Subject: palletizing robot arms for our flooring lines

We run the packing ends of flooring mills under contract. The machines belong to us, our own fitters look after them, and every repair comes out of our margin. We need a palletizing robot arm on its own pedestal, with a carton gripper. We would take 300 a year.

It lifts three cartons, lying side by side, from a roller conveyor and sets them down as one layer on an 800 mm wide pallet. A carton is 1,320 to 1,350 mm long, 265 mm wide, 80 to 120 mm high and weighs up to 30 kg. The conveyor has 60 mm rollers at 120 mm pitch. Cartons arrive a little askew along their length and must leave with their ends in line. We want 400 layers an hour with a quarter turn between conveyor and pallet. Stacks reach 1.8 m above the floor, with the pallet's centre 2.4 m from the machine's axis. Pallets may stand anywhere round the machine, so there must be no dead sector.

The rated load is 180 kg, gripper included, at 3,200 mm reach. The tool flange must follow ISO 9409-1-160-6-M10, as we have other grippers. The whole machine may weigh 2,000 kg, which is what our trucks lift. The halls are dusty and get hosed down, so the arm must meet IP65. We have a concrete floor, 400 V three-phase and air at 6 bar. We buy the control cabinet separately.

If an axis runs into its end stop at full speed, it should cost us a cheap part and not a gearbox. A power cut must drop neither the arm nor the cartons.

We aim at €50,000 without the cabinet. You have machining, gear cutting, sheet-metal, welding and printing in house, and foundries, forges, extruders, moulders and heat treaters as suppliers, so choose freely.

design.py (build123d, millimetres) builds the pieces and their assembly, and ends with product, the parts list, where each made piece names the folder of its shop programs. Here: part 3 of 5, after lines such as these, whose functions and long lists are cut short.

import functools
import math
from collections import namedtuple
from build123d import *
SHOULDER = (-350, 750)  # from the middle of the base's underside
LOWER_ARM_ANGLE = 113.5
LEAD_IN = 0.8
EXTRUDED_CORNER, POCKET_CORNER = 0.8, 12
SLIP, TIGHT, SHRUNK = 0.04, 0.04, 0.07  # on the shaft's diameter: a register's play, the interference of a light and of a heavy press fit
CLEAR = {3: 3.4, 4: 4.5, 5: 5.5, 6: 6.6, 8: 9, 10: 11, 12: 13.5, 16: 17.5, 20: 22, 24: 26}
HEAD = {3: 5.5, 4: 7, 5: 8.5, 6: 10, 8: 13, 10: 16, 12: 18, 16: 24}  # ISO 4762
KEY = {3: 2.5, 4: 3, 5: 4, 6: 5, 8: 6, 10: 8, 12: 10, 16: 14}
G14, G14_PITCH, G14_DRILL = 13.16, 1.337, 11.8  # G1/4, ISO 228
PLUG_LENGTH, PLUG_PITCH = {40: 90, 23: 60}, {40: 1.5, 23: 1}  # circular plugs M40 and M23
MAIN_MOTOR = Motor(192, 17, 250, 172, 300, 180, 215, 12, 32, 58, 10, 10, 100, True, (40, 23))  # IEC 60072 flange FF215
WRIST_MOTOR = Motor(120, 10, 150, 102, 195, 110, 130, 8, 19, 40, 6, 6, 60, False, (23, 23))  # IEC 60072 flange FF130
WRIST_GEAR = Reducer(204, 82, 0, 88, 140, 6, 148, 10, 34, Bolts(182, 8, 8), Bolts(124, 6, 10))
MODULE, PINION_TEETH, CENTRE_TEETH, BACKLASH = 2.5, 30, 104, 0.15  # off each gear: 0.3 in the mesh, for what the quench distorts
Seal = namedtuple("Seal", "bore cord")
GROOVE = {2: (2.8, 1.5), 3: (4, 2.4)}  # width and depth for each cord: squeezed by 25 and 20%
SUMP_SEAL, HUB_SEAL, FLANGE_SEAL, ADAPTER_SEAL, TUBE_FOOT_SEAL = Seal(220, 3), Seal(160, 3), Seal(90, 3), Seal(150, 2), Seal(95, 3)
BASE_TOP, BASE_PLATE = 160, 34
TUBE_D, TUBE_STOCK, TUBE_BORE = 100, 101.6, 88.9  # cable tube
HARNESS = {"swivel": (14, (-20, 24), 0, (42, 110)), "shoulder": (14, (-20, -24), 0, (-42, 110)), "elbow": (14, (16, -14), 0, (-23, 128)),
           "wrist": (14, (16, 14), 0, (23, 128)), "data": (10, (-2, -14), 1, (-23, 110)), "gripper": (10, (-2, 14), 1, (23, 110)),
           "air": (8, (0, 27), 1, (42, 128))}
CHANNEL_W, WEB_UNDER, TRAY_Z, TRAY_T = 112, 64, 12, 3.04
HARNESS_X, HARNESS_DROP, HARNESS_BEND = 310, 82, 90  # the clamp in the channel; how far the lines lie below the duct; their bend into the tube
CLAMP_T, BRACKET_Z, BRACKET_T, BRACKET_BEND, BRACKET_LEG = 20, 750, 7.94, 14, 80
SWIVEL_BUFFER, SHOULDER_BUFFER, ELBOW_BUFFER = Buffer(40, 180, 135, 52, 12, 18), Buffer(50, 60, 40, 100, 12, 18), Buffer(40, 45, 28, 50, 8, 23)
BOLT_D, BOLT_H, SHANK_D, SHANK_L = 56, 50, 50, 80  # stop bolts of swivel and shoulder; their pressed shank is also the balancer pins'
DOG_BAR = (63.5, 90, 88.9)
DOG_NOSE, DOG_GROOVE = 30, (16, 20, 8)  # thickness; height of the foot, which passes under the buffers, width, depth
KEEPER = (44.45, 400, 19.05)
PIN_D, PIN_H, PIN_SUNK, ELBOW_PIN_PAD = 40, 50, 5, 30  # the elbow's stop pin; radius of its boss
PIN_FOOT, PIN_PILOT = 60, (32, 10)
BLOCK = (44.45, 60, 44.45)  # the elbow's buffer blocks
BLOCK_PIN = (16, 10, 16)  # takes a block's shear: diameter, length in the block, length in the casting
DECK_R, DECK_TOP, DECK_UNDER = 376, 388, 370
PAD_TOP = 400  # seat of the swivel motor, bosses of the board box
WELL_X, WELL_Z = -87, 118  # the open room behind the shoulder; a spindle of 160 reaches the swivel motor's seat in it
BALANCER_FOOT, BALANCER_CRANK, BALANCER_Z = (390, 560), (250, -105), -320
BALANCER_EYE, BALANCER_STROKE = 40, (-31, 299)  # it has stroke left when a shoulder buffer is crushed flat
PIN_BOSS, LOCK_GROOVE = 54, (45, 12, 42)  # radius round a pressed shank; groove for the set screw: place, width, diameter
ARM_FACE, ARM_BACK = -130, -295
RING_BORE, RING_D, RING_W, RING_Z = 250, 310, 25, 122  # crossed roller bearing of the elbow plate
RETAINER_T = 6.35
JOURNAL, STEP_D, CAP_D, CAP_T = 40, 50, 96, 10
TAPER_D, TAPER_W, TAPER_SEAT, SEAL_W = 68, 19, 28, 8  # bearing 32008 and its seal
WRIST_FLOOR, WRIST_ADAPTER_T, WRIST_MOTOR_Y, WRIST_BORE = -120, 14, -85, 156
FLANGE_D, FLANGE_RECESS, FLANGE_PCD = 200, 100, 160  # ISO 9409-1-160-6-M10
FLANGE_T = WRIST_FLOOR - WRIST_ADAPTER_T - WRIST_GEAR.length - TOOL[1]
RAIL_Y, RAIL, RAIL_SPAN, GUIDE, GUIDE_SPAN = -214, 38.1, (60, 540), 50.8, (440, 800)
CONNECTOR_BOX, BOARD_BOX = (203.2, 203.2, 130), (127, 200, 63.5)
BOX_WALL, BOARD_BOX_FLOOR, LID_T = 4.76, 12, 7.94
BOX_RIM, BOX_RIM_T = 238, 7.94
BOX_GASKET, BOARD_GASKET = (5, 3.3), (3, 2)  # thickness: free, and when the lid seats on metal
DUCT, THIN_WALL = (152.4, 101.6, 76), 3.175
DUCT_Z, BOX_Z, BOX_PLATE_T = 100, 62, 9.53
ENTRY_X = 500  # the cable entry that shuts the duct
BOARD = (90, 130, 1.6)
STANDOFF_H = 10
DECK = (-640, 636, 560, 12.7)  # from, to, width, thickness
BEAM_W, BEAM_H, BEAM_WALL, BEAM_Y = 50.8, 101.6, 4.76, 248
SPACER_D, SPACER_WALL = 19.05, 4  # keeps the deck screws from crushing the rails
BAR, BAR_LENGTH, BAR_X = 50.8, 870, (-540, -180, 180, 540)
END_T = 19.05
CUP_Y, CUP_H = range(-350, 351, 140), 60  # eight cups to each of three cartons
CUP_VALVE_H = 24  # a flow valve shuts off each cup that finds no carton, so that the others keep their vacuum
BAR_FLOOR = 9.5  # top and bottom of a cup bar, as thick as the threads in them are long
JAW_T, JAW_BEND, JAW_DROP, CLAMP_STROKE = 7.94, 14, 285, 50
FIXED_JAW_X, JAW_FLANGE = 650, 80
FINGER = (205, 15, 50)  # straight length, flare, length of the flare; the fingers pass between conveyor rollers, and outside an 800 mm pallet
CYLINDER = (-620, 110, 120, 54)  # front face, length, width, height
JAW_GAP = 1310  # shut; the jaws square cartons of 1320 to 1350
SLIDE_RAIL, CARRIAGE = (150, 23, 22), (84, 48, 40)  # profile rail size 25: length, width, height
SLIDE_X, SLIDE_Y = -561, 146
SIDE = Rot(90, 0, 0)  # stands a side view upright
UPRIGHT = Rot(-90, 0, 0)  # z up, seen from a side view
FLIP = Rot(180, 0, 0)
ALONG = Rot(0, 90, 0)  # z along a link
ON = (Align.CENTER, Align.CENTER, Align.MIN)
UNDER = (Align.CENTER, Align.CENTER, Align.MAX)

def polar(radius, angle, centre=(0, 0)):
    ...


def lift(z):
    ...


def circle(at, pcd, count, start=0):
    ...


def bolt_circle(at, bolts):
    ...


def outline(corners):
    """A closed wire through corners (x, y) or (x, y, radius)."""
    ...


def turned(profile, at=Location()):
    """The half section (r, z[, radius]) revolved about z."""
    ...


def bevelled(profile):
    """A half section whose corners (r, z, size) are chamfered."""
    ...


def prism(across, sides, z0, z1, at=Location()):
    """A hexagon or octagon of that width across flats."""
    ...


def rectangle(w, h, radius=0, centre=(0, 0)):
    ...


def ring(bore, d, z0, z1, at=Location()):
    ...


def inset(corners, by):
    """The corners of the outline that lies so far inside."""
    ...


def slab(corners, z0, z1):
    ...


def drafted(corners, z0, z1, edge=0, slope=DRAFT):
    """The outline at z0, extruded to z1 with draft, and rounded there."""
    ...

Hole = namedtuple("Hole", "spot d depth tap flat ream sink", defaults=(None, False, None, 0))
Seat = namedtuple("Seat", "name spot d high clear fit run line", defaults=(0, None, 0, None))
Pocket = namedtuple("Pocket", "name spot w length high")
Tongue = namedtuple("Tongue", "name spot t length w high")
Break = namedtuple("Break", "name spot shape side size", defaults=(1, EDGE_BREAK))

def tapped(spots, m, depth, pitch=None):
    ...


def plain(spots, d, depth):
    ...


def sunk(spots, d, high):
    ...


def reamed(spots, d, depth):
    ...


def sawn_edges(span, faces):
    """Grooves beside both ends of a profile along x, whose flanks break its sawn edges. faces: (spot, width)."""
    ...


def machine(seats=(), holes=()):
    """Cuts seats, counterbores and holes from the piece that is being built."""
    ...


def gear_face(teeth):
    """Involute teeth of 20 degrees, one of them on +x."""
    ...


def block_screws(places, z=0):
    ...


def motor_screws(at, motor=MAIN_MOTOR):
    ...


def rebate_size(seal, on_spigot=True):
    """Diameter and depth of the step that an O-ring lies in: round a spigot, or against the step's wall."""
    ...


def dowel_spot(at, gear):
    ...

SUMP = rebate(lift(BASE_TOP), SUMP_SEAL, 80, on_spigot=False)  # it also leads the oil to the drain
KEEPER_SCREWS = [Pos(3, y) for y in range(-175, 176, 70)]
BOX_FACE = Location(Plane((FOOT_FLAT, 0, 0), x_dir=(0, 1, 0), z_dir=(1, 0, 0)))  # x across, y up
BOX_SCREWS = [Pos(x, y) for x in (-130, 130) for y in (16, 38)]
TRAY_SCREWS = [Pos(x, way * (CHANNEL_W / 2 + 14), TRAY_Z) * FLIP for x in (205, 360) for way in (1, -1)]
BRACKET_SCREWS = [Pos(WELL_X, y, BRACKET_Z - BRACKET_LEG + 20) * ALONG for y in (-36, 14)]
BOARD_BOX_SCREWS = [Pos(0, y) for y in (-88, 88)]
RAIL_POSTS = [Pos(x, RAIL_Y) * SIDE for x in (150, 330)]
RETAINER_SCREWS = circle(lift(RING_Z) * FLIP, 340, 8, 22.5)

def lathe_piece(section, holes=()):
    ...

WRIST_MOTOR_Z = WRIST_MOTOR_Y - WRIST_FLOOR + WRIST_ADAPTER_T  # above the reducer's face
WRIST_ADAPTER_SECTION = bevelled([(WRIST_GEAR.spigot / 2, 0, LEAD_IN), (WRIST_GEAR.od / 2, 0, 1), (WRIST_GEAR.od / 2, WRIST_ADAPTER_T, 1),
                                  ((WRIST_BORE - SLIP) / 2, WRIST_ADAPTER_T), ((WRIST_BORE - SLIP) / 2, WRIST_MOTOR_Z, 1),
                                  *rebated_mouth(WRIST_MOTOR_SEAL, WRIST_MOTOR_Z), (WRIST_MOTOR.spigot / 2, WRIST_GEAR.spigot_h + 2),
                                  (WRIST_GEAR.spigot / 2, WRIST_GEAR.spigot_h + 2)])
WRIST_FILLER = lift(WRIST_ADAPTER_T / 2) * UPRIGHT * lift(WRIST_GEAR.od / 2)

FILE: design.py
# The flange axis is zeroed with a two-pin gauge, which enters these holes in adapter and flange when one stands over the other.
ADAPTER_ZERO, FLANGE_ZERO = reamed([Rot(0, 0, 135) * Pos(d / 2, 0, t / 2) * ALONG for d, t in ((WRIST_GEAR.od, WRIST_ADAPTER_T), (FLANGE_D, FLANGE_T))], 6, 9)
WRIST_ADAPTER_HOLES = [ADAPTER_ZERO, *tapped([WRIST_FILLER], 8, 11, 1), *plain([WRIST_FILLER], 5, (WRIST_GEAR.od - WRIST_GEAR.spigot) / 2),
                       *plain(bolt_circle(FLIP, WRIST_GEAR.case_bolts), CLEAR[8], WRIST_ADAPTER_T),
                       *tapped(motor_screws(lift(WRIST_MOTOR_Z), WRIST_MOTOR), 8, 18)]


def make_wrist_adapter():
    return lathe_piece(WRIST_ADAPTER_SECTION, WRIST_ADAPTER_HOLES)


FLANGE_WEB, FLANGE_SUMP = 13, rebate_size(FLANGE_SEAL, on_spigot=False)
FLANGE_DRAIN = tapped([lift(FLANGE_WEB) * FLIP], 16, 16, 1.5)[0]
FLANGE_SECTION = bevelled([(FLANGE_RECESS / 2, 0, LEAD_IN), ((FLANGE_D - SLIP) / 2, 0, 1), ((FLANGE_D - SLIP) / 2, FLANGE_T + 4, 1),
                           (WRIST_GEAR.carrier / 2, FLANGE_T + 4, LEAD_IN), (WRIST_GEAR.carrier / 2, FLANGE_T),
                           (FLANGE_SUMP[0] / 2, FLANGE_T), (FLANGE_SUMP[0] / 2, FLANGE_T - FLANGE_SUMP[1]), (7, FLANGE_T - FLANGE_SUMP[1]), (7, FLANGE_WEB),
                           (31.5, FLANGE_WEB), (31.5, 8), (FLANGE_RECESS / 2, 8)])
FLANGE_HEADS = bolt_circle(lift(12) * FLIP, WRIST_GEAR.carrier_bolts)
TOOL_SCREWS, TOOL_DOWEL = circle(FLIP, FLANGE_PCD, 6), circle(FLIP, FLANGE_PCD, 1, 30)[0]
FLANGE_HOLES = [*sunk(FLANGE_HEADS, 17.5, 12), *plain(FLANGE_HEADS, CLEAR[10], FLANGE_T - 12), *tapped(TOOL_SCREWS, 10, 20),
                *reamed([TOOL_DOWEL, dowel_spot(lift(FLANGE_T), WRIST_GEAR)], 10, 12)]


def make_tool_flange():
    return lathe_piece(FLANGE_SECTION, [*FLANGE_HOLES, FLANGE_DRAIN, FLANGE_ZERO])


DECK_BORE, CENTRING_BORE = 90, 76.2
CENTRING_SECTION = bevelled([(CENTRING_BORE / 2, -10), (DECK_BORE / 2 - 0.2, -10, 1), (DECK_BORE / 2 - 0.2, 0), ((FLANGE_RECESS - SLIP) / 2, 0),
                             ((FLANGE_RECESS - SLIP) / 2, 7.7, LEAD_IN), (CENTRING_BORE / 2, 7.7)])


def make_centring_ring():
    return lathe_piece(CENTRING_SECTION)


PIN_GRIP = 26
STOP_PIN_SECTION = bevelled([(CLEAR[16] / 2, 0.5 - PIN_PILOT[1]), (PIN_PILOT[0] / 2 - 0.05, 0.5 - PIN_PILOT[1], 0.5), (PIN_PILOT[0] / 2 - 0.05, 0),
                             (PIN_FOOT / 2, 0), (PIN_FOOT / 2, 3),
                             (PIN_D / 2, 10), (PIN_D / 2, PIN_H, 1), (13, PIN_H), (13, PIN_GRIP), (CLEAR[16] / 2, PIN_GRIP)])


def make_stop_pin():
    return lathe_piece(STOP_PIN_SECTION)


def stop_bolt_section(stock=0):
    """Its shank is ground, so that it stays tight in the warm aluminium of the lower arm."""
    shank = (SHANK_D + SHRUNK) / 2 + stock
    return bevelled([(0, -SHANK_L), (shank, -SHANK_L, 1 + stock), (shank, 0), (BOLT_D / 2, 0), (BOLT_D / 2, BOLT_H, 1), (0, BOLT_H)])


def make_stop_bolt():
    return lathe_piece(stop_bolt_section())


COLLAR = ARM_BACK - BALANCER_Z - BALANCER_EYE / 2 - 0.2
PIN_END = COLLAR + BALANCER_EYE + 0.4
BALANCER_PIN_HOLES = tapped([lift(PIN_END)], 20, 30)
PIN_GROOVE = (LOCK_GROOVE[2], -LOCK_GROOVE[0] - LOCK_GROOVE[1] / 2, -LOCK_GROOVE[0] + LOCK_GROOVE[1] / 2)


def balancer_pin_section(stock=0):
    shank, journal = (SHANK_D + SHRUNK) / 2 + stock, (STEP_D - SLIP) / 2 + stock
    return bevelled([(0, -SHANK_L), (shank, -SHANK_L, 1 + stock), (shank, 0), (31, 0, 0.5), (31, COLLAR, 0.5), (journal, COLLAR),
                     (journal, PIN_END, 1 + stock), (0, PIN_END)])


def make_balancer_pin():
    with BuildPart() as pin:
        add(lathe_piece(balancer_pin_section(), BALANCER_PIN_HOLES))
        add(ring(PIN_GROOVE[0], 2 * STEP_D, *PIN_GROOVE[1:]), mode=Mode.SUBTRACT)
    return pin.part


TUBE_SPAN = (BASE_TOP - BASE_PLATE - 4, PAD_TOP + 8)
TUBE_FOOT = TUBE_D + 2 * TIGHT  # 0.03 to 0.09 tight in its H7 bore
TUBE_GROOVE_Z, (TUBE_GROOVE_W, TUBE_GROOVE_DEPTH) = BASE_TOP - 12, GROOVE[TUBE_FOOT_SEAL.cord]
TUBE_GROOVE = (TUBE_D - 2 * TUBE_GROOVE_DEPTH, TUBE_GROOVE_Z - TUBE_GROOVE_W / 2, TUBE_GROOVE_Z + TUBE_GROOVE_W / 2)
TUBE_COLLAR = (BASE_TOP - SUMP.high, DECK_UNDER - 4)  # between the pressed foot and the seal's hardened track


def tube_section(stock=0):
    foot, track, (low, high) = TUBE_FOOT / 2 + stock, TUBE_D / 2 + stock, TUBE_COLLAR
    return bevelled([(TUBE_BORE / 2, TUBE_SPAN[0], 2), (foot, TUBE_SPAN[0], 1 + stock), (foot, low), (TUBE_STOCK / 2, low), (TUBE_STOCK / 2, high),
                     (track, high), (track, TUBE_SPAN[1], 1.5 + stock), (TUBE_BORE / 2, TUBE_SPAN[1], 2)])


def make_cable_tube():
    with BuildPart() as tube:
        add(lathe_piece(tube_section()))
        add(ring(TUBE_GROOVE[0], TUBE_STOCK, *TUBE_GROOVE[1:]), mode=Mode.SUBTRACT)
    return tube.part


PINION_Z, PINION_HUB, KEYWAY_TO = (-60, -35, -8), 56, 19.3  # below the motor's face: end, end of the teeth, end of the hub
CENTRE_Z, CENTRE_HUB, SLEEVE_TOP, INPUT_D, HOLLOW = (-4, 24, 45), 176, 30, 160, 110
CENTRE_WEB, CENTRE_RECESS, TOOTH_BEVEL = 20, 152, 2
CENTRE_HEADS = circle(lift(CENTRE_WEB), 135, 6)
CENTRE_HOLES = plain(CENTRE_HEADS, CLEAR[8], CENTRE_WEB)


def tip_radius(teeth):
    return MODULE * (teeth + 2) / 2


def tooth_bevels(teeth, z0, z1):
    """What is turned off both ends of the teeth, so that they find their mesh."""
    r = tip_radius(teeth)
    return [turned([(r - TOOTH_BEVEL, z), (r + 1, z), (r + 1, z + way * (TOOTH_BEVEL + 1))], Rot(0, 0, 180 / teeth)) for z, way in ((z0, 1), (z1, -1))]


def mouth(d, at):
    """The lead-in of a bore."""
    return turned([(0, 0), (d / 2 + LEAD_IN, 0), (d / 2 - 1, -LEAD_IN - 1), (0, -LEAD_IN - 1)], at)


def make_swivel_pinion():
    with BuildPart() as pinion:
        extrude(lift(PINION_Z[0]) * gear_face(PINION_TEETH), PINION_Z[1] - PINION_Z[0])
        add(ring(0, PINION_HUB, *PINION_Z[1:]))
        Cylinder(MAIN_MOTOR.shaft / 2, 140, mode=Mode.SUBTRACT)
        add([mouth(MAIN_MOTOR.shaft, lift(PINION_Z[2])), *tooth_bevels(PINION_TEETH, *PINION_Z[:2])], mode=Mode.SUBTRACT)
        Box(KEYWAY_TO, MAIN_MOTOR.key, 140, align=(Align.MIN, Align.CENTER, Align.CENTER), mode=Mode.SUBTRACT)  # DIN 6885
    return pinion.part


def make_centre_gear():
    with BuildPart() as gear:
        extrude(lift(CENTRE_Z[1]) * gear_face(CENTRE_TEETH), CENTRE_Z[2] - CENTRE_Z[1])
        add(ring(0, CENTRE_HUB, *CENTRE_Z[:2]))
        Cylinder(HOLLOW / 2, 100, mode=Mode.SUBTRACT)
        Cylinder(INPUT_D / 2, 10, align=UNDER, mode=Mode.SUBTRACT)
        add(ring(0, CENTRE_RECESS, CENTRE_WEB, CENTRE_Z[2]), mode=Mode.SUBTRACT)
        add([mouth(INPUT_D, lift(CENTRE_Z[0]) * FLIP), *tooth_bevels(CENTRE_TEETH, *CENTRE_Z[1:])], mode=Mode.SUBTRACT)
        machine(holes=CENTRE_HOLES)
    return gear.part


# ================================================================ plate, sheet and sections
def flat_piece(corners, thickness, windows=(), holes=()):
    with BuildPart() as plate:
        extrude(Face(outline(corners)), thickness, dir=(0, 0, 1))
        for window in windows:
            extrude(Face(outline(window)), thickness, dir=(0, 0, 1), mode=Mode.SUBTRACT)
        machine(holes=holes)
    return plate.part


def box_tube(w, h, wall, span, holes=(), corner=EXTRUDED_CORNER):
    """Along x, w wide and h high."""
    with BuildPart() as tube:
        with BuildSketch(Plane.YZ.offset(span[0])):
            RectangleRounded(w, h, corner)
            add(Face(outline(rectangle(w - 2 * wall, h - 2 * wall, max(0, corner - wall)))), mode=Mode.SUBTRACT)
        extrude(amount=span[1] - span[0])
        machine(holes=holes)
    return tube.part


RETAINER = (292, 364)
RETAINER_HEADS = [lift(-RING_Z) * s * lift(RETAINER_T) for s in RETAINER_SCREWS]
RETAINER_HOLES = [Hole(s, CLEAR[6], RETAINER_T + 1, sink=13.5) for s in RETAINER_HEADS]


def make_bearing_retainer():
    with BuildPart() as retainer:
        with BuildSketch():
            Circle(RETAINER[1] / 2)
            Circle(RETAINER[0] / 2, mode=Mode.SUBTRACT)
        extrude(amount=-RETAINER_T)
        machine(holes=RETAINER_HOLES)
    return retainer.part


BLOCK_HEADS = block_screws([Location()], BLOCK[2] - 11)
BUFFER_AT = Pos(BLOCK[0] / 2, 0, BLOCK[2] / 2) * ALONG
BLOCK_HOLES = [*sunk(BLOCK_HEADS, 17.5, 11), *plain(BLOCK_HEADS, CLEAR[10], BLOCK[2] - 11), *tapped([BUFFER_AT], ELBOW_BUFFER.m, ELBOW_BUFFER.stud + 2),
               *reamed([FLIP], BLOCK_PIN[0], BLOCK_PIN[1] + 0.5)]


def make_buffer_block():
    with BuildPart() as block:
        Box(*BLOCK, align=ON)
        machine(holes=BLOCK_HOLES)
    return block.part


DOG_SEATS = [Tongue("nose", lift(DOG_GROOVE[0]), DOG_NOSE, *DOG_BAR[:2], DOG_BAR[2] - DOG_GROOVE[0]),
             *(Seat("groove for a keeper", s * ALONG * Rot(0, 0, 90), *DOG_GROOVE[1:], run=DOG_BAR[1] + 2)
               for s in circle(lift(DOG_GROOVE[0] + DOG_GROOVE[1] / 2), DOG_BAR[0] - 2 * DOG_GROOVE[2], 2))]


def make_swivel_dog():  # the stop bolt meets its nose square to the way that it slides
    with BuildPart() as dog:
        Box(*DOG_BAR, align=ON)
        machine(DOG_SEATS)
    return dog.part


KEEPER_HEADS = [s * lift(KEEPER[2]) for s in KEEPER_SCREWS]
KEEPER_HOLES = plain(KEEPER_HEADS, CLEAR[10], KEEPER[2])


def make_dog_keeper():
    with BuildPart() as keeper:
        Box(*KEEPER, align=ON)
        machine(holes=KEEPER_HOLES)
    return keeper.part


BRACKET_HALF, BRACKET_NOSE = 55, 50
BRACKET_HOLES = plain([s * lift(BRACKET_T) for s in BRACKET_SCREWS], CLEAR[10], BRACKET_T)


def make_harness_bracket():  # an angle on the well's front wall, in the turntable's coordinates
    x, z, t = WELL_X, BRACKET_Z, BRACKET_T
    shape = [(BRACKET_HALF, z), (BRACKET_HALF, z + t), (x, z + t, BRACKET_BEND + t), (x, z - BRACKET_LEG), (x + t, z - BRACKET_LEG), (x + t, z, BRACKET_BEND)]
    with BuildPart() as bracket:
        extrude(Plane.XZ * Face(outline(shape)), BRACKET_HALF, both=True)
        fillet(bracket.edges().filter_by(Axis.Z).group_by(Axis.X)[-1], BRACKET_NOSE)
        add(ring(0, TUBE_BORE, z, z + t), mode=Mode.SUBTRACT)
        machine(holes=BRACKET_HOLES)
    return bracket.part


def make_harness_tray():  # the floor of the harness channel
    half = [(-56, 60, 30), (130, 60, 20), (185, 82, 20), (424, 82, 10)]
    holes = plain([lift(-TRAY_Z) * s for s in TRAY_SCREWS], 7, TRAY_T)
    return flat_piece([(x, way * y, r) for way in (1, -1) for x, y, r in half[::way]], TRAY_T, holes=holes)


RAIL_AT = Pos(0, RAIL_Y - RAIL / 2) * SIDE  # on the forearm; z away from its back
RAIL_HEADS = [RAIL_AT.inverse() * s * lift(THIN_WALL) for s in RAIL_POSTS]  # inside the tube: they clamp its lower wall only
GUIDE_HEADS = [Pos(x, 0, THIN_WALL - RAIL / 2) for x in (GUIDE_SPAN[0] + 22, RAIL_SPAN[1] - 22)]
RAIL_CLAMP = Pos(360, 0, RAIL / 2)
RAIL_HOLES = [*(h for s in (*RAIL_HEADS, *GUIDE_HEADS) for d, depth in ((CLEAR[8], RAIL), (15, THIN_WALL)) for h in plain([s * lift(RAIL - THIN_WALL)], d, depth)),
              *plain([RAIL_CLAMP], CLEAR[8], THIN_WALL), *plain([RAIL_CLAMP * lift(-RAIL) * FLIP], 22, THIN_WALL)]
GUIDE_HOLES = plain([s * lift(RAIL / 2 - THIN_WALL) * FLIP for s in GUIDE_HEADS], CLEAR[8], THIN_WALL)
GUIDE_BREAKS = [*sawn_edges(GUIDE_SPAN, [(lift(GUIDE / 2) * Rot(a, 0, 0) * lift(GUIDE / 2), GUIDE) for a in (0, 90, 180, 270)]),
                *(Break("leg", Pos(sum(GUIDE_SPAN) / 2, way * (GUIDE - THIN_WALL) / 2, GUIDE), rectangle(GUIDE_SPAN[1] - GUIDE_SPAN[0] + 4, THIN_WALL, 1))
                  for way in (1, -1))]


def make_hose_rail():
    return box_tube(RAIL, RAIL, THIN_WALL, RAIL_SPAN, RAIL_HOLES)


def make_hose_guide():
    with BuildPart() as channel:
        with BuildSketch(Plane.YZ.offset(GUIDE_SPAN[0])):
            Rectangle(GUIDE, GUIDE, align=(Align.CENTER, Align.MIN))
            with Locations((0, THIN_WALL)):
                Rectangle(GUIDE - 2 * THIN_WALL, GUIDE, align=(Align.CENTER, Align.MIN), mode=Mode.SUBTRACT)
        extrude(amount=GUIDE_SPAN[1] - GUIDE_SPAN[0])
        machine(GUIDE_BREAKS, GUIDE_HOLES)
    return channel.part


BOX_AT = BOX_FACE * Pos(0, BOX_Z, BOX_PLATE_T + DUCT[2])
BOX_OUTLINE, RIM_OUTLINE = rectangle(*CONNECTOR_BOX[:2], 2 * BOX_WALL), rectangle(BOX_RIM, BOX_RIM, 10)
RIM_WINDOW = inset(BOX_OUTLINE, -0.1)
RIM_SCREWS = [Rot(0, 0, 90 * k) * Pos(BOX_RIM / 2 - 8.5, y) for k in range(4) for y in (-60, 60)]
RIM_HOLES = tapped(RIM_SCREWS, 5, BOX_RIM_T + 2)
SOCKETS = [Pos(x, 8, LID_T) for x in (-62, 10)]
SOCKET_SCREWS = [Pos(x, y) for x in (-16, 16) for y in (-65, 65)]  # size 24 B housing
AIR_INLET = Pos(70, -40, LID_T)
PLATE_EARTH = Pos(-26, -50) * Rot(0, 0, 90) * FLIP
CONNECTOR_PLATE_HOLES = [*tapped([at * s for at in SOCKETS for s in SOCKET_SCREWS], 4, LID_T + 2), *tapped([AIR_INLET], 16, LID_T + 3, 1.5),
                         *tapped([PLATE_EARTH], 8, LID_T + 3),
                         *plain([s * lift(LID_T) for s in RIM_SCREWS], CLEAR[5], LID_T)]
STANDOFFS = [Pos(x * (BOARD[0] / 2 - 5), y * (BOARD[1] / 2 - 5)) for x in (-1, 1) for y in (-1, 1)]
BOARD_LID_SCREWS = [s * Pos(x, 0) for s in BOARD_BOX_SCREWS for x in (-50, 50)]
BOARD_AT, BOARD_ROOM = Pos(-6, 0, BOARD_BOX_FLOOR), (108, 142)  # the board lifts out past the sockets
BOARD_BOX_HEADS = [s * lift(7) for s in BOARD_BOX_SCREWS]
BOARD_BOX_POCKETS = [Pocket("rebate for the gasket", lift(BOARD_BOX[2] - BOARD_GASKET[1]), *(size + 12 for size in BOARD_ROOM), BOARD_GASKET[1]),
                     Pocket("room for the board", lift(BOARD_BOX_FLOOR), *BOARD_ROOM, BOARD_BOX[2] - BOARD_GASKET[1] - BOARD_BOX_FLOOR)]
# Each lead plugs into a screened socket in the rear wall, whose pigtail goes to J1 to J5; the screens end on the box, and the lid carries nothing.
BOARD_PLUGS = [Pos(x, y) for x, y in ((-28, 34), (-28, -34), (28, 34), (28, -34), (0, -56))]
PANEL_SOCKETS = [Pos(BOARD_BOX[0] / 2, 24 * k, 46) * ALONG for k in (2, -1, 1, 0, -2)]
PANEL_WALL, PANEL_NOSE, PANEL_BACK, LEAD_PLUG = (BOARD_BOX[0] - BOARD_ROOM[0]) / 2, 6, 10, 46

BOARD_BOX_HOLES = [*sunk(BOARD_BOX_HEADS, 12, BOARD_BOX[2] - 7), *plain(BOARD_BOX_HEADS, CLEAR[6], 7),
                   *tapped([s * lift(BOARD_BOX[2]) for s in BOARD_LID_SCREWS], 5, 14), *plain(PANEL_SOCKETS, 16.5, PANEL_WALL)]
STANDOFF_HOLES = tapped([BOARD_AT * s for s in STANDOFFS], 3, 7)
BOARD_GASKET_SHAPE = [inset(rectangle(p.w, p.length, POCKET_CORNER), by) for p, by in zip(BOARD_BOX_POCKETS, (0.3, 0))]
BOX_GASKET_HOLES = plain([s * FLIP for s in RIM_SCREWS], 6, BOX_GASKET[0])
BOARD_LID_HOLES = plain([s * lift(LID_T) for s in BOARD_LID_SCREWS], CLEAR[5], LID_T)


def make_box_flange():
    shape = [(-146, 4, 6), (146, 4, 6), (146, 50, 6), (90, 70, 10), (90, 164, 8), (-90, 164, 8), (-90, 70, 10), (-146, 50, 6)]
    window = inset(rectangle(*DUCT[:2], 2 * THIN_WALL, (0, DUCT_Z)), THIN_WALL - RUBBER_GRIP)
    return flat_piece(shape, BOX_PLATE_T, [window], plain([s * lift(BOX_PLATE_T) for s in BOX_SCREWS], CLEAR[8], BOX_PLATE_T))


def make_box_duct():
    return box_tube(*DUCT[:2], THIN_WALL, (0, DUCT[2]), corner=2 * THIN_WALL)


CONNECTOR_WINDOW = rectangle(130, 70, 10, (0, DUCT_Z - BOX_Z + 4))


def make_box_back():
    return flat_piece(BOX_OUTLINE, BOX_WALL, [CONNECTOR_WINDOW])


def make_connector_box():
    return box_tube(*CONNECTOR_BOX[:2], BOX_WALL, (BOX_WALL, CONNECTOR_BOX[2]), corner=2 * BOX_WALL)


def make_box_rim():
    return flat_piece(RIM_OUTLINE, -BOX_RIM_T, [RIM_WINDOW], RIM_HOLES)


def make_box_gasket():
    return flat_piece(RIM_OUTLINE, BOX_GASKET[0], [RIM_WINDOW], BOX_GASKET_HOLES)


def make_connector_plate():
    return flat_piece(RIM_OUTLINE, LID_T, [rectangle(35, 112, 3, tuple(at.position)) for at in SOCKETS], CONNECTOR_PLATE_HOLES)


def make_board_box():  # no screw hole goes through inside its gasket
    with BuildPart() as box:
        Box(*BOARD_BOX, align=ON)
        machine(BOARD_BOX_POCKETS, [*BOARD_BOX_HOLES, *STANDOFF_HOLES])
    return box.part


def make_board_box_gasket():
    return flat_piece(BOARD_GASKET_SHAPE[0], BOARD_GASKET[0], BOARD_GASKET_SHAPE[1:])


def make_board_box_lid():
    return flat_piece(rectangle(*BOARD_BOX[:2], 3), LID_T, holes=BOARD_LID_HOLES)


def make_resolver_board():
    return flat_piece(rectangle(*BOARD[:2]), BOARD[2], holes=plain([s * FLIP for s in STANDOFFS], 3.2, BOARD[2]))


# ================================================================ gripper, from the tool face
DECK_BOLTS = [Pos(x, y) for x in (-440, -80, 80, 440) for y in (-BEAM_Y, BEAM_Y)]
CYLINDER_AT = Pos(CYLINDER[0], 0)
CYLINDER_SCREWS = [Pos(x, y) for x in (20, CYLINDER[1] - 20) for y in (-26, 26)]
SLIDES = [Pos(SLIDE_X, y, -DECK[3]) * FLIP for y in (-SLIDE_Y, SLIDE_Y)]  # they take the moving jaw's moment, 85 N m each
SLIDE_SCREWS = [Pos(x, 0) for x in (-60, 0, 60)]
CARRIAGES = [at * Pos(CLAMP_STROKE / 2, 0) for at in SLIDES]
CARRIAGE_SCREWS = [Pos(x, y, CARRIAGE[2]) for x in (-17.5, 17.5) for y in (-17.5, 17.5)]
JAW_SCREWS = [Pos(FIXED_JAW_X - 48, y) for y in (-180, 0, 180)]
EJECTORS = [Pos(-290, 40), Pos(250, 120)]
VALVE_AT = Pos(-440, -110)
UNIT_SCREWS = [Pos(x, 0) for x in (-50, 50)]
DECK_HOLDER = Pos(0, 170)  # close beside the flange, and along its rim
DECK_HOLES = [*plain([TOOL_DOWEL * FLIP], 6, DECK[3]), *reamed([TOOL_DOWEL * FLIP], 10, 9), *tapped([*JAW_SCREWS, DECK_HOLDER], 8, DECK[3] + 3),
              *tapped([*(at * s for at in (*EJECTORS, VALVE_AT) for s in UNIT_SCREWS), *(CYLINDER_AT * s for s in CYLINDER_SCREWS),
                       *(at * s for at in SLIDES for s in SLIDE_SCREWS)], 6, DECK[3] + 2)]
DECK_OUTLINE = rectangle(DECK[1] - DECK[0], DECK[2], 12, ((DECK[0] + DECK[1]) / 2, 0))
DECK_WINDOWS = [rectangle(330, 100, 30, centre) for centre in ((-300, 155), (370, -130), (370, 0))]  # they lighten it
DECK_CUT_HOLES = [*plain([Location()], DECK_BORE, DECK[3]), *plain([Pos(s.position) for s in (*DECK_BOLTS, *TOOL_SCREWS)], CLEAR[10], DECK[3])]
DECK_BREAKS = [Break(name, face, [(x, way * y, r) for x, y, r in shape], side) for face, way in ((Location(), 1), (lift(-DECK[3]) * FLIP, -1))
               for name, shapes, side in (("window", DECK_WINDOWS, -1), ("outline", [DECK_OUTLINE], 1)) for shape in shapes]
DECK_BREAKS += [Break("bore", face, DECK_BORE, -1) for face in (Location(), lift(-DECK[3]) * FLIP)]
BEAM_BREAKS = sawn_edges(DECK[:2], [(Rot(90 * k, 0, 0) * lift(h / 2), w) for k, (w, h) in enumerate(2 * [(BEAM_W, BEAM_H), (BEAM_H, BEAM_W)])])
BEAM_HOLES = [h for turn, d in ((Location(), CLEAR[10]), (FLIP, 19.5))
              for h in plain([Pos(s.position.X, 0) * turn * lift(BEAM_H / 2) for s in DECK_BOLTS[::2]], d, BEAM_WALL)]
BAR_PORT = Pos(380, 0, BAR / 2)
CUPS = [Pos(y, 0, -BAR / 2) * FLIP for y in CUP_Y]
BAR_HOLES = tapped([BAR_PORT, *CUPS], G14, BAR_FLOOR + 3)
BAR_SECTION = rectangle(BAR, BAR, EXTRUDED_CORNER), rectangle(BAR - 2 * BEAM_WALL, BAR - 2 * BAR_FLOOR, 4)
FINGER_SCREWS = [Pos(x, 0) for x in (-13, 13)]
END_HOLES = tapped([s * lift(END_T) for s in FINGER_SCREWS], 6, 13)
YOKE_SCREWS = [Pos(x, CYLINDER[3] / 2 + y) for x in (-52, 52) for y in (-15, 15)]
JAW_FACE = Location(Plane((FIXED_JAW_X - JAW_GAP, 0, 0), x_dir=(0, -1, 0), z_dir=(-1, 0, 0)))  # x across, y up
JAW_SLOTS = [rectangle(24, 110, 8, (x, -150)) for x in (-235, -185, 185, 235)]


def make_gripper_deck():
    with BuildPart() as deck:
        add(flat_piece(DECK_OUTLINE, -DECK[3], DECK_WINDOWS, DECK_CUT_HOLES))
        machine(DECK_BREAKS, DECK_HOLES)
    return deck.part


def make_gripper_rail():
    with BuildPart() as rail:
        add(box_tube(BEAM_W, BEAM_H, BEAM_WALL, DECK[:2], BEAM_HOLES))
        machine(BEAM_BREAKS)
    return rail.part


def make_rail_spacer():
    return washer(SPACER_D - 2 * SPACER_WALL, SPACER_D, BEAM_H - BEAM_WALL)


def make_cup_bar():  # also the vacuum manifold of its cups
    with BuildPart() as bar:
        extrude(Plane.YZ * Face(outline(BAR_SECTION[0]), [outline(BAR_SECTION[1])]), BAR_LENGTH / 2, both=True)
        machine(holes=BAR_HOLES)
    return bar.part


def make_bar_end():
    return flat_piece(rectangle(BAR, BAR), END_T, holes=END_HOLES)


def make_side_guide():
    (straight, flare, tip), t = FINGER, JAW_T
    knee = BAR / 2 - straight
    end = polar(tip, 180 - flare, (knee, 0))
    shape = [(BAR / 2, 0), (BAR / 2, t), (knee + t * math.tan(math.radians(flare / 2)), t, JAW_BEND), polar(t, 90 - flare, end), end, (knee, 0, JAW_BEND + t)]
    with BuildPart() as guide:
        extrude(Plane.YZ * Face(outline(shape)), BAR / 2, both=True)
        machine(holes=plain([s * FLIP for s in FINGER_SCREWS], CLEAR[6], t))
    return guide.part


def make_fixed_jaw():
    x, t = FIXED_JAW_X, JAW_T
    shape = [(x - JAW_FLANGE, 0), (x, 0, JAW_BEND), (x, -JAW_DROP), (x + t, -JAW_DROP), (x + t, t, JAW_BEND + t), (x - JAW_FLANGE, t)]
    with BuildPart() as jaw:
        extrude(Plane.XZ * Face(outline(shape)), DECK[2] / 2, both=True)
        add([Plane.YZ * slab(slot, x, x + t) for slot in JAW_SLOTS], mode=Mode.SUBTRACT)
        machine(holes=plain([s * FLIP for s in JAW_SCREWS], CLEAR[8], t))
    return jaw.part


TAB_SPAN, TAB_TOP, TAB_LENGTH = (76, 216), -DECK[3] - CARRIAGE[2], 154  # the moving jaw's two tabs under the carriages
TAB_ROOT = TAB_TOP - JAW_T - JAW_BEND
TAB_HOLES = plain([JAW_FACE.inverse() * at * s * lift(JAW_T) for at in CARRIAGES for s in CARRIAGE_SCREWS], 7, JAW_T)


def moving_jaw_outline(tabs_to):
    """A tongue for the cylinder between two tabs."""
    edge, (inner, outer), relief = DECK[2] / 2, TAB_SPAN, TAB_ROOT - 12
    half = [(edge, -JAW_DROP, 8), (edge, relief, 8), (outer, relief, 4), (outer, tabs_to), (inner, tabs_to), (inner, relief, 4), (inner - 10, relief, 4),
            (inner - 10, CYLINDER[3], 8)]
    return half + [(-x, *rest) for x, *rest in half[::-1]]


def make_moving_jaw():
    t = JAW_T
    tab = [(TAB_ROOT - 1, 0), (TAB_ROOT - 1, t), (TAB_TOP, t, JAW_BEND + t), (TAB_TOP, -TAB_LENGTH), (TAB_TOP - t, -TAB_LENGTH), (TAB_TOP - t, 0, JAW_BEND)]
    with BuildPart() as jaw:
        add(flat_piece(moving_jaw_outline(TAB_ROOT), t, JAW_SLOTS, plain([s * FLIP for s in YOKE_SCREWS], CLEAR[8], t)))
        add([Plane.YZ * slab(tab, *(way * x for x in TAB_SPAN)) for way in (1, -1)])
        machine(holes=TAB_HOLES)
    return jaw.part


# ================================================================ bought: fasteners
@functools.cache
def cap_screw(m, length):
    with BuildPart() as screw:
        add(turned(bevelled([(0, -length), (m / 2, -length, 0.5), (m / 2, 0), (HEAD[m] / 2, 0), (HEAD[m] / 2, m, m / 10), (0, m)])))
        add(prism(KEY[m], 6, 0.45 * m, m), mode=Mode.SUBTRACT)
    return screw.part


def hex_bolt(m, length):
    with BuildPart() as bolt:
        Cylinder(m / 2, length, align=UNDER)
        add(prism(1.5 * m, 6, 0, 0.625 * m))
    return bolt.part


def countersunk_screw(m, length):
    return lathe_piece([(0, -length), (m / 2, -length), (m / 2, -0.62 * m), (1.12 * m, 0), (m / 3, 0), (m / 3, -0.4 * m), (0, -0.4 * m)])


def socket_screw(section, key, top):
    """A button head, set screw or plug: its half section, and a hexagon socket in the face at top."""
    with BuildPart() as screw:
        add(turned(section))
        add(prism(key, 6, top - 0.6 * key, top), mode=Mode.SUBTRACT)
    return screw.part


def button_screw(m, length):
    return socket_screw([(0, -length), (m / 2, -length), (m / 2, 0), (0.875 * m, 0), (0.875 * m, 0.55 * m, 0.45 * m), (0, 0.55 * m)], 2 * m / 3, 0.55 * m)


def set_screw(m, length):
    return socket_screw(bevelled([(0, -length), (m / 2, -length, m / 8), (m / 2, 0), (0, 0)]), m / 2, 0)


def oil_plug():
    """DIN 908 M16x1.5 on its sealing ring."""
    return socket_screw([(0, -10.5), (8, -10.5), (8, 0), (10, 0), (10, 1.5), (10.5, 1.5), (10.5, 4.5), (0, 4.5)], 8, 4.5)


def lock_nut(m, across, high):
    with BuildPart() as piece:
        add(prism(across, 6, 0, high))
        Cylinder(0.45 * across, high + 0.3 * m, align=ON)
        Cylinder(m / 2, 2 * high, align=ON, mode=Mode.SUBTRACT)
    return piece.part


STANDOFF_THREAD = tapped([lift(STANDOFF_H)], 3, 6)


def standoff():
    with BuildPart() as post:
        Cylinder(1.5, 6, align=UNDER)
        add(prism(5.5, 6, 0, STANDOFF_H))
        machine(holes=STANDOFF_THREAD)
    return post.part


LUG_MOUTH = Pos(23.5, 0, 3.75) * ALONG


def earth_lug():
    with BuildPart() as lug:
        add([ring(0, 13, 0, 2), slab(rectangle(14, 6, centre=(7, 0)), 0, 2), ring(0, 7.4, -11, 0, LUG_MOUTH)])
        Cylinder(4.2, 6, mode=Mode.SUBTRACT)
    return lug.part


def washer(bore, d, t):
    return lathe_piece([(bore / 2, 0), (d / 2, 0), (d / 2, t), (bore / 2, t)])


def dowel(d, length):
    return lathe_piece(bevelled([(0, 0), (d / 2, 0, d / 10), (d / 2, length, d / 10), (0, length)]))


def spring_pin(d, length, wall):
    """As it sits in its hole; free, it is 0.5 to 0.8 larger."""
    with BuildPart() as pin:
        add(turned(bevelled([(d / 2 - wall, 0), (d / 2, 0, wall / 2), (d / 2, length, wall / 2), (d / 2 - wall, length)])))
        with Locations((0, d / 2)):
            Box(d / 8, d, length, align=ON, mode=Mode.SUBTRACT)
    return pin.part


def sword_pin(d, length):
    """Its upper half is flat on both sides, and locates along y only."""
    with BuildPart() as pin:
        add([dowel(d, length), ring(0, d + TIGHT, d / 10, length / 2 - 2)])
        add([slab(rectangle(d, d, centre=(way * 0.7 * d, 0)), length / 2 - 1, length) for way in (1, -1)], mode=Mode.SUBTRACT)
    return pin.part


def screwed_in(thread, length, across, high, d, top, bore=0):
    """A plug or fitting: a thread below z = 0, a hexagon, and a round body."""
    with BuildPart() as piece:
        Cylinder(thread / 2, length, align=UNDER)
        add(prism(across, 6, 0, high))
        Cylinder(d / 2, top, align=ON)
        if bore:
            Cylinder(bore / 2, 200, mode=Mode.SUBTRACT)
    return piece.part


def gauge_cartridge(reach):
    """A probe screwed onto it pushes its sprung plunger out by up to 20 mm. The hardened tip is a cone of 60 degrees."""
    with BuildPart() as gauge:
        add(screwed_in(8, 12, 10, 6, 9, 22))
        add(turned([(0, -reach), (0.2, -reach), (3, 5 - reach), (3, 0), (0, 0)]))
    return gauge.part


# ================================================================ bought: servomotors; z = 0 is the flange's face, the shaft points to -z
def motor_sockets(motor):
    if motor.angled:
        return [Pos(motor.body / 2 + d / 2 + 6, y, motor.length - 60) * FLIP for d, y in zip(motor.plugs, (-18, 26))]
    return [Pos(motor.body / 2 + 1, 0, motor.length - back) * ALONG for back in (70, 26)]


def motor_rooms(motor):
    """Where front bearing, stator, rear bearing, brake and resolver lie: diameter, from, to."""
    n, d = motor.length, motor.body
    return [(round(0.42 * d), 2, round(0.06 * n)), (round(0.9 * d), round(0.14 * n), round(0.6 * n)), (round(0.42 * d), round(0.68 * n), round(0.73 * n)),
            (round(0.8 * d), round(0.75 * n), round(0.87 * n)), (round(0.34 * d), round(0.89 * n), round(0.96 * n))]


def motor_housing(motor):
    cap, rooms = round(0.74 * motor.length), motor_rooms(motor)
    with BuildPart() as housing:
        Box(motor.flange, motor.flange, motor.plate, align=ON)
        Cylinder(motor.corner / 2, motor.plate, align=ON, mode=Mode.INTERSECT)
        Cylinder((motor.spigot - SLIP) / 2, 4, align=UNDER)
        add([prism(motor.body, 8, motor.plate, cap - 2), prism(motor.body - 6, 8, cap - 2, cap), prism(motor.body, 8, cap, motor.length - 3)])
        chamfer(housing.faces().sort_by(Axis.Z)[-1].edges(), motor.body / 20)
        add([ring(0, motor.body / 4, cap, motor.length), *(ring(0, motor.body / 16, cap, motor.length - 1, s)
                for s in circle(Location(), 0.72 * motor.body, 4, 45))])
        if motor.angled:
            add(slab(rectangle(60, 84, 8, (motor.body / 2 + 20, 0)), motor.length - 60, motor.length - 24))
        add([ring(0, d, -2, 12, s) for d, s in zip(motor.plugs, motor_sockets(motor))])
        for d, z0, z1 in [*rooms, (rooms[1][0], rooms[0][2] + 4, rooms[2][1] - 2), (motor.shaft + 6, -4, rooms[4][2] + 2)]:
            add(ring(0, d, z0, z1), mode=Mode.SUBTRACT)
        machine(holes=plain(motor_screws(lift(motor.plate), motor), CLEAR[motor.screw], motor.plate))
    return housing.part


def motor_insert(motor, room):
    """Bearing, stator, brake or resolver, standing on z = 0."""
    d, z0, z1 = motor_rooms(motor)[room]
    if room != 1:
        return washer(motor.shaft + 4 + (SLIP if room < 3 else 0.6), d, z1 - z0)
    gap, turns = motor.rotor / 2 + 1, round(0.055 * motor.length)
    return lathe_piece([(gap, 0), (gap + 4, 0), (gap + 4, -turns), (d / 2 - 6, -turns), (d / 2 - 6, 0), (d / 2, 0), (d / 2, z1 - z0), (d / 2 - 6, z1 - z0),
                        (d / 2 - 6, z1 - z0 + turns), (gap + 4, z1 - z0 + turns), (gap + 4, z1 - z0), (gap, z1 - z0)])


def shaft_thread(motor):
    return tapped([lift(-motor.reach) * FLIP], motor.tip, 2 * motor.tip + 2)


def motor_rotor(motor):
    rooms, journal = motor_rooms(motor), motor.shaft + 4
    with BuildPart() as rotor:
        add([ring(0, motor.shaft - 0.02, -motor.reach, PINION_Z[2]), ring(0, journal, PINION_Z[2], rooms[4][2]), ring(0, motor.rotor, *rooms[1][1:])])
        add(slab(rectangle(5, motor.key - 0.02, centre=(motor.shaft / 2, 0)), 3 - motor.reach, PINION_Z[2] - 4))  # its parallel key
        machine(holes=shaft_thread(motor))
    return rotor.part


def motor_plug(thread):
    r, n = thread / 2, PLUG_LENGTH[thread]
    return lathe_piece([(r, 0), (r + 2, 0), (r + 2, n / 3), (r + 0.5, n / 3 + 2), (r + 0.5, 0.8 * n), (0.75 * r, n), (0, n), (0, 12), (r, 12)])


# ================================================================ bought: cycloidal reducers; z = 0 is the case's face, the motor is toward +z
def race_levels(gear):
    """Where the two main bearings stand."""
    return (16 - gear.length, gear.spigot_h - 16 - gear.race)


def case_heads(gear):
    return bolt_circle(lift(-gear.grip) * FLIP, gear.case_bolts)


def carrier_threads(gear):
    return tapped(bolt_circle(lift(-gear.length) * FLIP, gear.carrier_bolts), gear.carrier_bolts.m, 1.5 * gear.carrier_bolts.m + 5)


def case_seal(gear):
    return Seal(gear.spigot + 8, 3)


def reducer_case(gear, bore):
    r, inner, mouth = gear.od / 2, gear.carrier / 2 + 1, -gear.length + 12 if gear.body else -gear.flange
    below = [(gear.body / 2, mouth, 2), (gear.body / 2, -gear.flange)] if gear.body else []
    groove, (wide, deep) = case_seal(gear).bore / 2 - 0.5, GROOVE[case_seal(gear).cord]
    section = [(inner, mouth), *below, (r, -gear.flange, 2), (r, 0, 1), (groove + wide, 0), (groove + wide, -deep), (groove, -deep), (groove, 0),
               ((gear.spigot - SLIP) / 2, 0), ((gear.spigot - SLIP) / 2, gear.spigot_h, 1),
               (bore / 2, gear.spigot_h), (bore / 2, gear.spigot_h - 12), (inner, gear.spigot_h - 12)]
    with BuildPart() as case:
        add(turned(bevelled(section)))
        add([ring(0, gear.carrier + gear.race, z, z + gear.race) for z in race_levels(gear)], mode=Mode.SUBTRACT)
        heads, m = case_heads(gear), gear.case_bolts.m
        machine(holes=[*(sunk(heads, HEAD[m] + 2, gear.flange - gear.grip) if gear.grip < gear.flange else ()), *plain(heads, CLEAR[m], gear.grip)])
    return case.part


def reducer_carrier(gear, bore):
    with BuildPart() as carrier:
        add(turned(bevelled([(bore / 2, -gear.length), ((gear.carrier - SLIP) / 2, -gear.length, 1), ((gear.carrier - SLIP) / 2, gear.spigot_h - 13),
                             (bore / 2, gear.spigot_h - 13)])))
        add([ring(gear.carrier - gear.race - SLIP, gear.od, z - 0.02, z + gear.race + 0.02) for z in race_levels(gear)], mode=Mode.SUBTRACT)
        machine([Seat("slot for the dowel", dowel_spot(lift(12 - gear.length) * FLIP, gear), 10.02, 12, run=2)], carrier_threads(gear))
    return carrier.part


def main_bearing(gear):
    """An angular-contact bearing: two rings and the cage between them."""
    r, w = gear.carrier / 2, gear.race
    return lathe_piece([(r - w / 2, 0), (r - w / 5, 0), (r - w / 5, w / 6), (r + w / 5, w / 6), (r + w / 5, 0), (r + w / 2, 0), (r + w / 2, w), (r + w / 5, w),
                        (r + w / 5, 5 * w / 6), (r - w / 5, 5 * w / 6), (r - w / 5, w), (r - w / 2, w)])


def input_gear(motor, length):
    """On the motor's shaft, in the motor's coordinates; a screw through it draws it against the shaft's shoulder."""
    hub, stem, floor = motor.shaft / 2 + 9, motor.shaft / 2 + 2, -motor.reach - 2
    with BuildPart() as gear:
        add(turned([(CLEAR[motor.tip] / 2, -length), (stem, -length), (stem, floor - 8), (hub, floor - 6), (hub, PINION_Z[2]), (motor.shaft / 2, PINION_Z[2]),
                    (motor.shaft / 2, floor), (CLEAR[motor.tip] / 2, floor)]))
        add(slab(rectangle(6, motor.key, centre=(motor.shaft / 2, 0)), floor, PINION_Z[2]), mode=Mode.SUBTRACT)
    return gear.part


SLEEVE_THREADS = tapped([s * lift(SLEEVE_TOP - CENTRE_WEB) for s in CENTRE_HEADS], 8, 16)


def input_sleeve():
    return lathe_piece([(HOLLOW / 2, -40), (HOLLOW / 2 + 7, -40), (HOLLOW / 2 + 7, 7.05), ((INPUT_D - SLIP) / 2, 7.05), ((INPUT_D - SLIP) / 2, SLEEVE_TOP),
                        (HOLLOW / 2, SLEEVE_TOP)], SLEEVE_THREADS)


def o_ring(seal):
    with BuildPart() as piece:
        Torus((seal.bore + seal.cord) / 2, seal.cord / 2)
    return piece.part


# ================================================================ bought: bearings, seals, buffers, holders
def taper_outer_ring():
    return lathe_piece([(28.24, 0), (TAPER_D / 2 - 1, 0), (TAPER_D / 2, 1), (TAPER_D / 2, 14.5), (31.81, 14.5)])


def taper_inner_ring():  # with its rollers and cage as one cone
    return lathe_piece([(JOURNAL / 2, 0), (23, 0), (23, 2), (28.69, 2), (31.77, 14.5), (31.3, 17), (27, 17), (27, TAPER_W), (JOURNAL / 2 + 1, TAPER_W),
                        (JOURNAL / 2, TAPER_W - 1)])


RING_SEAL = (273, 287, 2.5)  # bore, diameter, and the depth that it lies in


def crossed_roller_ring(outer):
    edge, seam = (RING_D / 2, 139.05) if outer else (RING_BORE / 2, 139)
    half = [(edge, 0), (RING_SEAL[outer] / 2, 0), (RING_SEAL[outer] / 2, RING_SEAL[2]), (seam, RING_SEAL[2]), (seam, 6)]
    groove = [(edge, RING_W / 2 + 2), (edge - 1.5, RING_W / 2), (edge, RING_W / 2 - 2)] if outer else []
    ways = plain([s * ALONG for s in circle(lift(RING_W / 2), RING_D, 2, 90)], 3, 11) if outer else []  # for the grease
    return lathe_piece([*half, (seam + 6.5, RING_W / 2), *((r, RING_W - z) for r, z in half[::-1]), *groove], ways)


def shaft_seal(shaft, d, w):
    return lathe_piece([(d / 2 - 2, 0), (d / 2, 0), (d / 2, w), (shaft / 2 + 1, w), (shaft / 2, 3), (shaft / 2, 2), (shaft / 2 + 2.5, 2),
                        (shaft / 2 + 3, w - 2), (d / 2 - 2, w - 2)])


def crash_buffer(buffer):
    """A waisted crush body between a foot with a stud and a steel cap."""
    r, h = buffer.d / 2, buffer.h
    return lathe_piece(bevelled([(0, -buffer.stud), (buffer.m / 2, -buffer.stud), (buffer.m / 2, 0), (r, 0), (r, 6), (r - 3, h / 2), (r, h - 6), (r, h, 1), (0, h)]))


RUBBER_GRIP = 0.75  # by which a split rubber insert is larger than its seat, a side


def cable_entry():
    """In the base's coordinates."""
    with BuildPart() as entry:
        with BuildSketch(Plane.YZ.offset(ENTRY_X)):
            add(Face(outline(inset(rectangle(*DUCT[:2], 2 * THIN_WALL, (0, DUCT_Z)), THIN_WALL - RUBBER_GRIP))))
            for d, _, _, place in HARNESS.values():
                with Locations(place):
                    Circle(d / 2, mode=Mode.SUBTRACT)
        extrude(amount=20)
    return entry.part


def harness_clamp():
    with BuildPart() as clamp:
        with BuildSketch():
            Circle(TUBE_BORE / 2 + RUBBER_GRIP)
            for d, place, *_ in HARNESS.values():
                with Locations(place):
                    Circle(d / 2, mode=Mode.SUBTRACT)
        extrude(amount=CLAMP_T / 2, both=True)
    return clamp.part


def channel_clamp():
    """In the base's coordinates; the tray squeezes it into the channel."""
    with BuildPart() as clamp:
        with BuildSketch(Plane.YZ.offset(HARNESS_X)):
            with Locations((0, (TRAY_Z + WEB_UNDER) / 2)):
                Rectangle(CHANNEL_W + 4, WEB_UNDER - TRAY_Z + 2 * RUBBER_GRIP)
            for d, _, _, (side, z) in HARNESS.values():
                with Locations((side, z - HARNESS_DROP)):
                    Circle(d / 2, mode=Mode.SUBTRACT)
        extrude(amount=CLAMP_T / 2, both=True)
    return clamp.part


def tube_grommet():
    r = TUBE_BORE / 2 + RUBBER_GRIP
    return lathe_piece(bevelled([(40, -5, 3), (TUBE_D / 2, -5, 1), (TUBE_D / 2, 0), (r, 0), (r, 14, 1), (40, 14, 2)]))


HOLDER_FOOT = 4


def hose_height(hose):
    return 13 + hose / 2


def hose_holder(hose):
    """Clips a conduit that runs along x; one screw through its foot."""
    with BuildPart() as holder:
        Cylinder(18, 12, align=ON)
        add(ring(hose + 1, hose + 14, -12, 12, lift(hose_height(hose)) * ALONG))
        machine(holes=[*sunk([lift(HOLDER_FOOT)], 14, hose + 20), *plain([lift(HOLDER_FOOT)], CLEAR[8], HOLDER_FOOT)])
    return holder.part


# ================================================================ bought: balancer, connectors, pneumatics
CRANK_PIN = polar(BALANCER_CRANK[0], BALANCER_CRANK[1] + LOWER_ARM_ANGLE, SHOULDER)
BALANCER_LENGTH = math.dist(CRANK_PIN, BALANCER_FOOT)
PISTON, BARREL = (97, 125), (52, 452)  # from the foot's eye
BARREL_D, PISTON_D, PISTON_ROD = 85, 63, 32


def balancer_barrel():  # its seals and the bearings in its eyes are left out
    with BuildPart() as piece:
        Cylinder(45, BALANCER_EYE)
        add(slab(rectangle(34, 60, centre=(43, 0)), -18, 18))
        add(turned([(0, BARREL[0]), (BARREL_D / 2, BARREL[0], 6), (BARREL_D / 2, BARREL[1], 6), (0, BARREL[1])], ALONG))
        add([turned([(0, 170), (44, 170, 40), (44, 450, 40), (0, 450)], Pos(0, 0, -90) * ALONG), ring(0, 30, -60, -36, Pos(395, 0))])  # nitrogen accumulator
        add([ring(0, PISTON_D, PISTON[0] + BALANCER_STROKE[0], PISTON[1] + BALANCER_STROKE[1], ALONG), ring(0, STEP_D, -30, 30)], mode=Mode.SUBTRACT)
        add(ring(0, PISTON_ROD, PISTON[1], BARREL[1], ALONG), mode=Mode.SUBTRACT)
    return piece.part


def balancer_rod():
    with BuildPart() as piece:
        add([ring(0, PISTON_D - 0.1, *PISTON, ALONG), ring(0, PISTON_ROD - 0.1, PISTON[1], BALANCER_LENGTH - 34, ALONG),
             ring(STEP_D, 90, -BALANCER_EYE / 2, BALANCER_EYE / 2, Pos(BALANCER_LENGTH, 0))])
    return piece.part


def connector_socket():
    with BuildPart() as socket:
        add([slab(rectangle(44, 142, 4), 0, 5), slab(rectangle(43, 120, 4), 5, 28), slab(rectangle(33, 108, 3), -16, 0)])
        machine(holes=plain([s * lift(5) for s in SOCKET_SCREWS], CLEAR[4], 5))
    return socket.part


HOOD_OUTLET = Pos(0, -90, 72) * SIDE


def connector_hood():
    with BuildPart() as hood:
        add(drafted(rectangle(43, 120, 10), 28, 104, 7, 0.02))
        add(prism(36, 6, -34, 0, HOOD_OUTLET))
    return hood.part


def panel_socket():
    """IEC 61076-2-101 M12; it comes through the wall from inside, and z = 0 is the wall's outer face."""
    with BuildPart() as socket:
        add([ring(0, 16, -PANEL_WALL, PANEL_NOSE), prism(18, 6, -PANEL_WALL - 4, -PANEL_WALL), ring(0, 13, -PANEL_WALL - PANEL_BACK, -PANEL_WALL)])
        add(ring(0, 12, PANEL_NOSE - 9, PANEL_NOSE), mode=Mode.SUBTRACT)
    return socket.part


def panel_nut():
    with BuildPart() as nut:
        add(prism(19, 6, 0, 4, Rot(0, 0, 30)))
        Cylinder(8, 10, mode=Mode.SUBTRACT)
    return nut.part


def lead_plug():
    return lathe_piece([(0, -7), (6, -7), (6, 0), (7.5, 0), (7.5, 12), (7, 13), (7, 34), (5.5, LEAD_PLUG), (0, LEAD_PLUG)])


def suction_cup():
    with BuildPart() as cup:
        add(turned([(3, -9.5), (G14 / 2, -9.5), (G14 / 2, 6), (11, 6), (11, 16), (37, 28), (22, 42), (40, CUP_H), (36, CUP_H), (17, 42), (31, 29),
                    (7, 19), (3, 19)]))
        add(prism(17, 6, 0, 6))
        Cylinder(3, 20, mode=Mode.SUBTRACT)
    return cup.part


CUP_VALVE_THREAD = tapped([lift(CUP_VALVE_H)], G14, 12)


def cup_valve():  # its ball and sieve are left out
    with BuildPart() as valve:
        add(screwed_in(G14, 9, 19, CUP_VALVE_H - 4, 18, CUP_VALVE_H, 6))
        machine(holes=CUP_VALVE_THREAD)
    return valve.part


UNIT_H = 38
UNIT_PORTS = [Pos(x, 46, 20) * UPRIGHT for x in (-25, 25)]


def air_unit(silencer):
    """A valve block, or with a silencer a vacuum ejector, with two push-in ports toward +y."""
    with BuildPart() as unit:
        add([slab(rectangle(130, 64, 5), 0, UNIT_H), drafted(rectangle(72, 56, 9), UNIT_H, 74, 5), *(ring(0, 17, -15, 0, s) for s in UNIT_PORTS)])
        if silencer:
            add(ring(0, 34, 64, 125, lift(19) * ALONG))
            add([slab(rectangle(22, 40, 3, (x, 0)), 74, 88) for x in (-14, 14)])  # supply valve and blow-off valve
        machine(holes=plain([s * lift(UNIT_H) for s in UNIT_SCREWS], CLEAR[6], UNIT_H))
    return unit.part


SLIDE_HEADS = [s * lift(SLIDE_RAIL[2] - 9) for s in SLIDE_SCREWS]
CARRIAGE_THREADS = tapped(CARRIAGE_SCREWS, 6, 8)


def rail_section(play=0):
    side, waist, top = SLIDE_RAIL[1] / 2 + play, 8.3 + play, SLIDE_RAIL[2] + play
    half = [(side, 0), (side, 10), (waist, 13), (waist, 15), (side, 18), (side, top)]
    return Plane.YZ * Face(outline(half + [(-y, z) for y, z in half[::-1]]))


def slide_rail():
    with BuildPart() as rail:
        extrude(rail_section(), SLIDE_RAIL[0] / 2, both=True)
        machine(holes=[*sunk(SLIDE_HEADS, 11, 9), *plain(SLIDE_HEADS, 7, SLIDE_RAIL[2])])
    return rail.part


def slide_carriage():
    length, width, high = CARRIAGE
    with BuildPart() as carriage:
        add([slab(rectangle(58, width), 5.5, high), slab(rectangle(length, width - 1.5), 5.5, high - 2)])
        extrude(rail_section(0.03), length, both=True, mode=Mode.SUBTRACT)
        machine(holes=CARRIAGE_THREADS)
    return carriage.part


GUIDE_RODS = [Pos(0, y, CYLINDER[3] / 2) * ALONG for y in (-43, 0, 43)]
YOKE_FACE = CYLINDER_AT.inverse() * JAW_FACE
YOKE_THREADS = tapped([YOKE_FACE * s for s in YOKE_SCREWS], 8, 16)
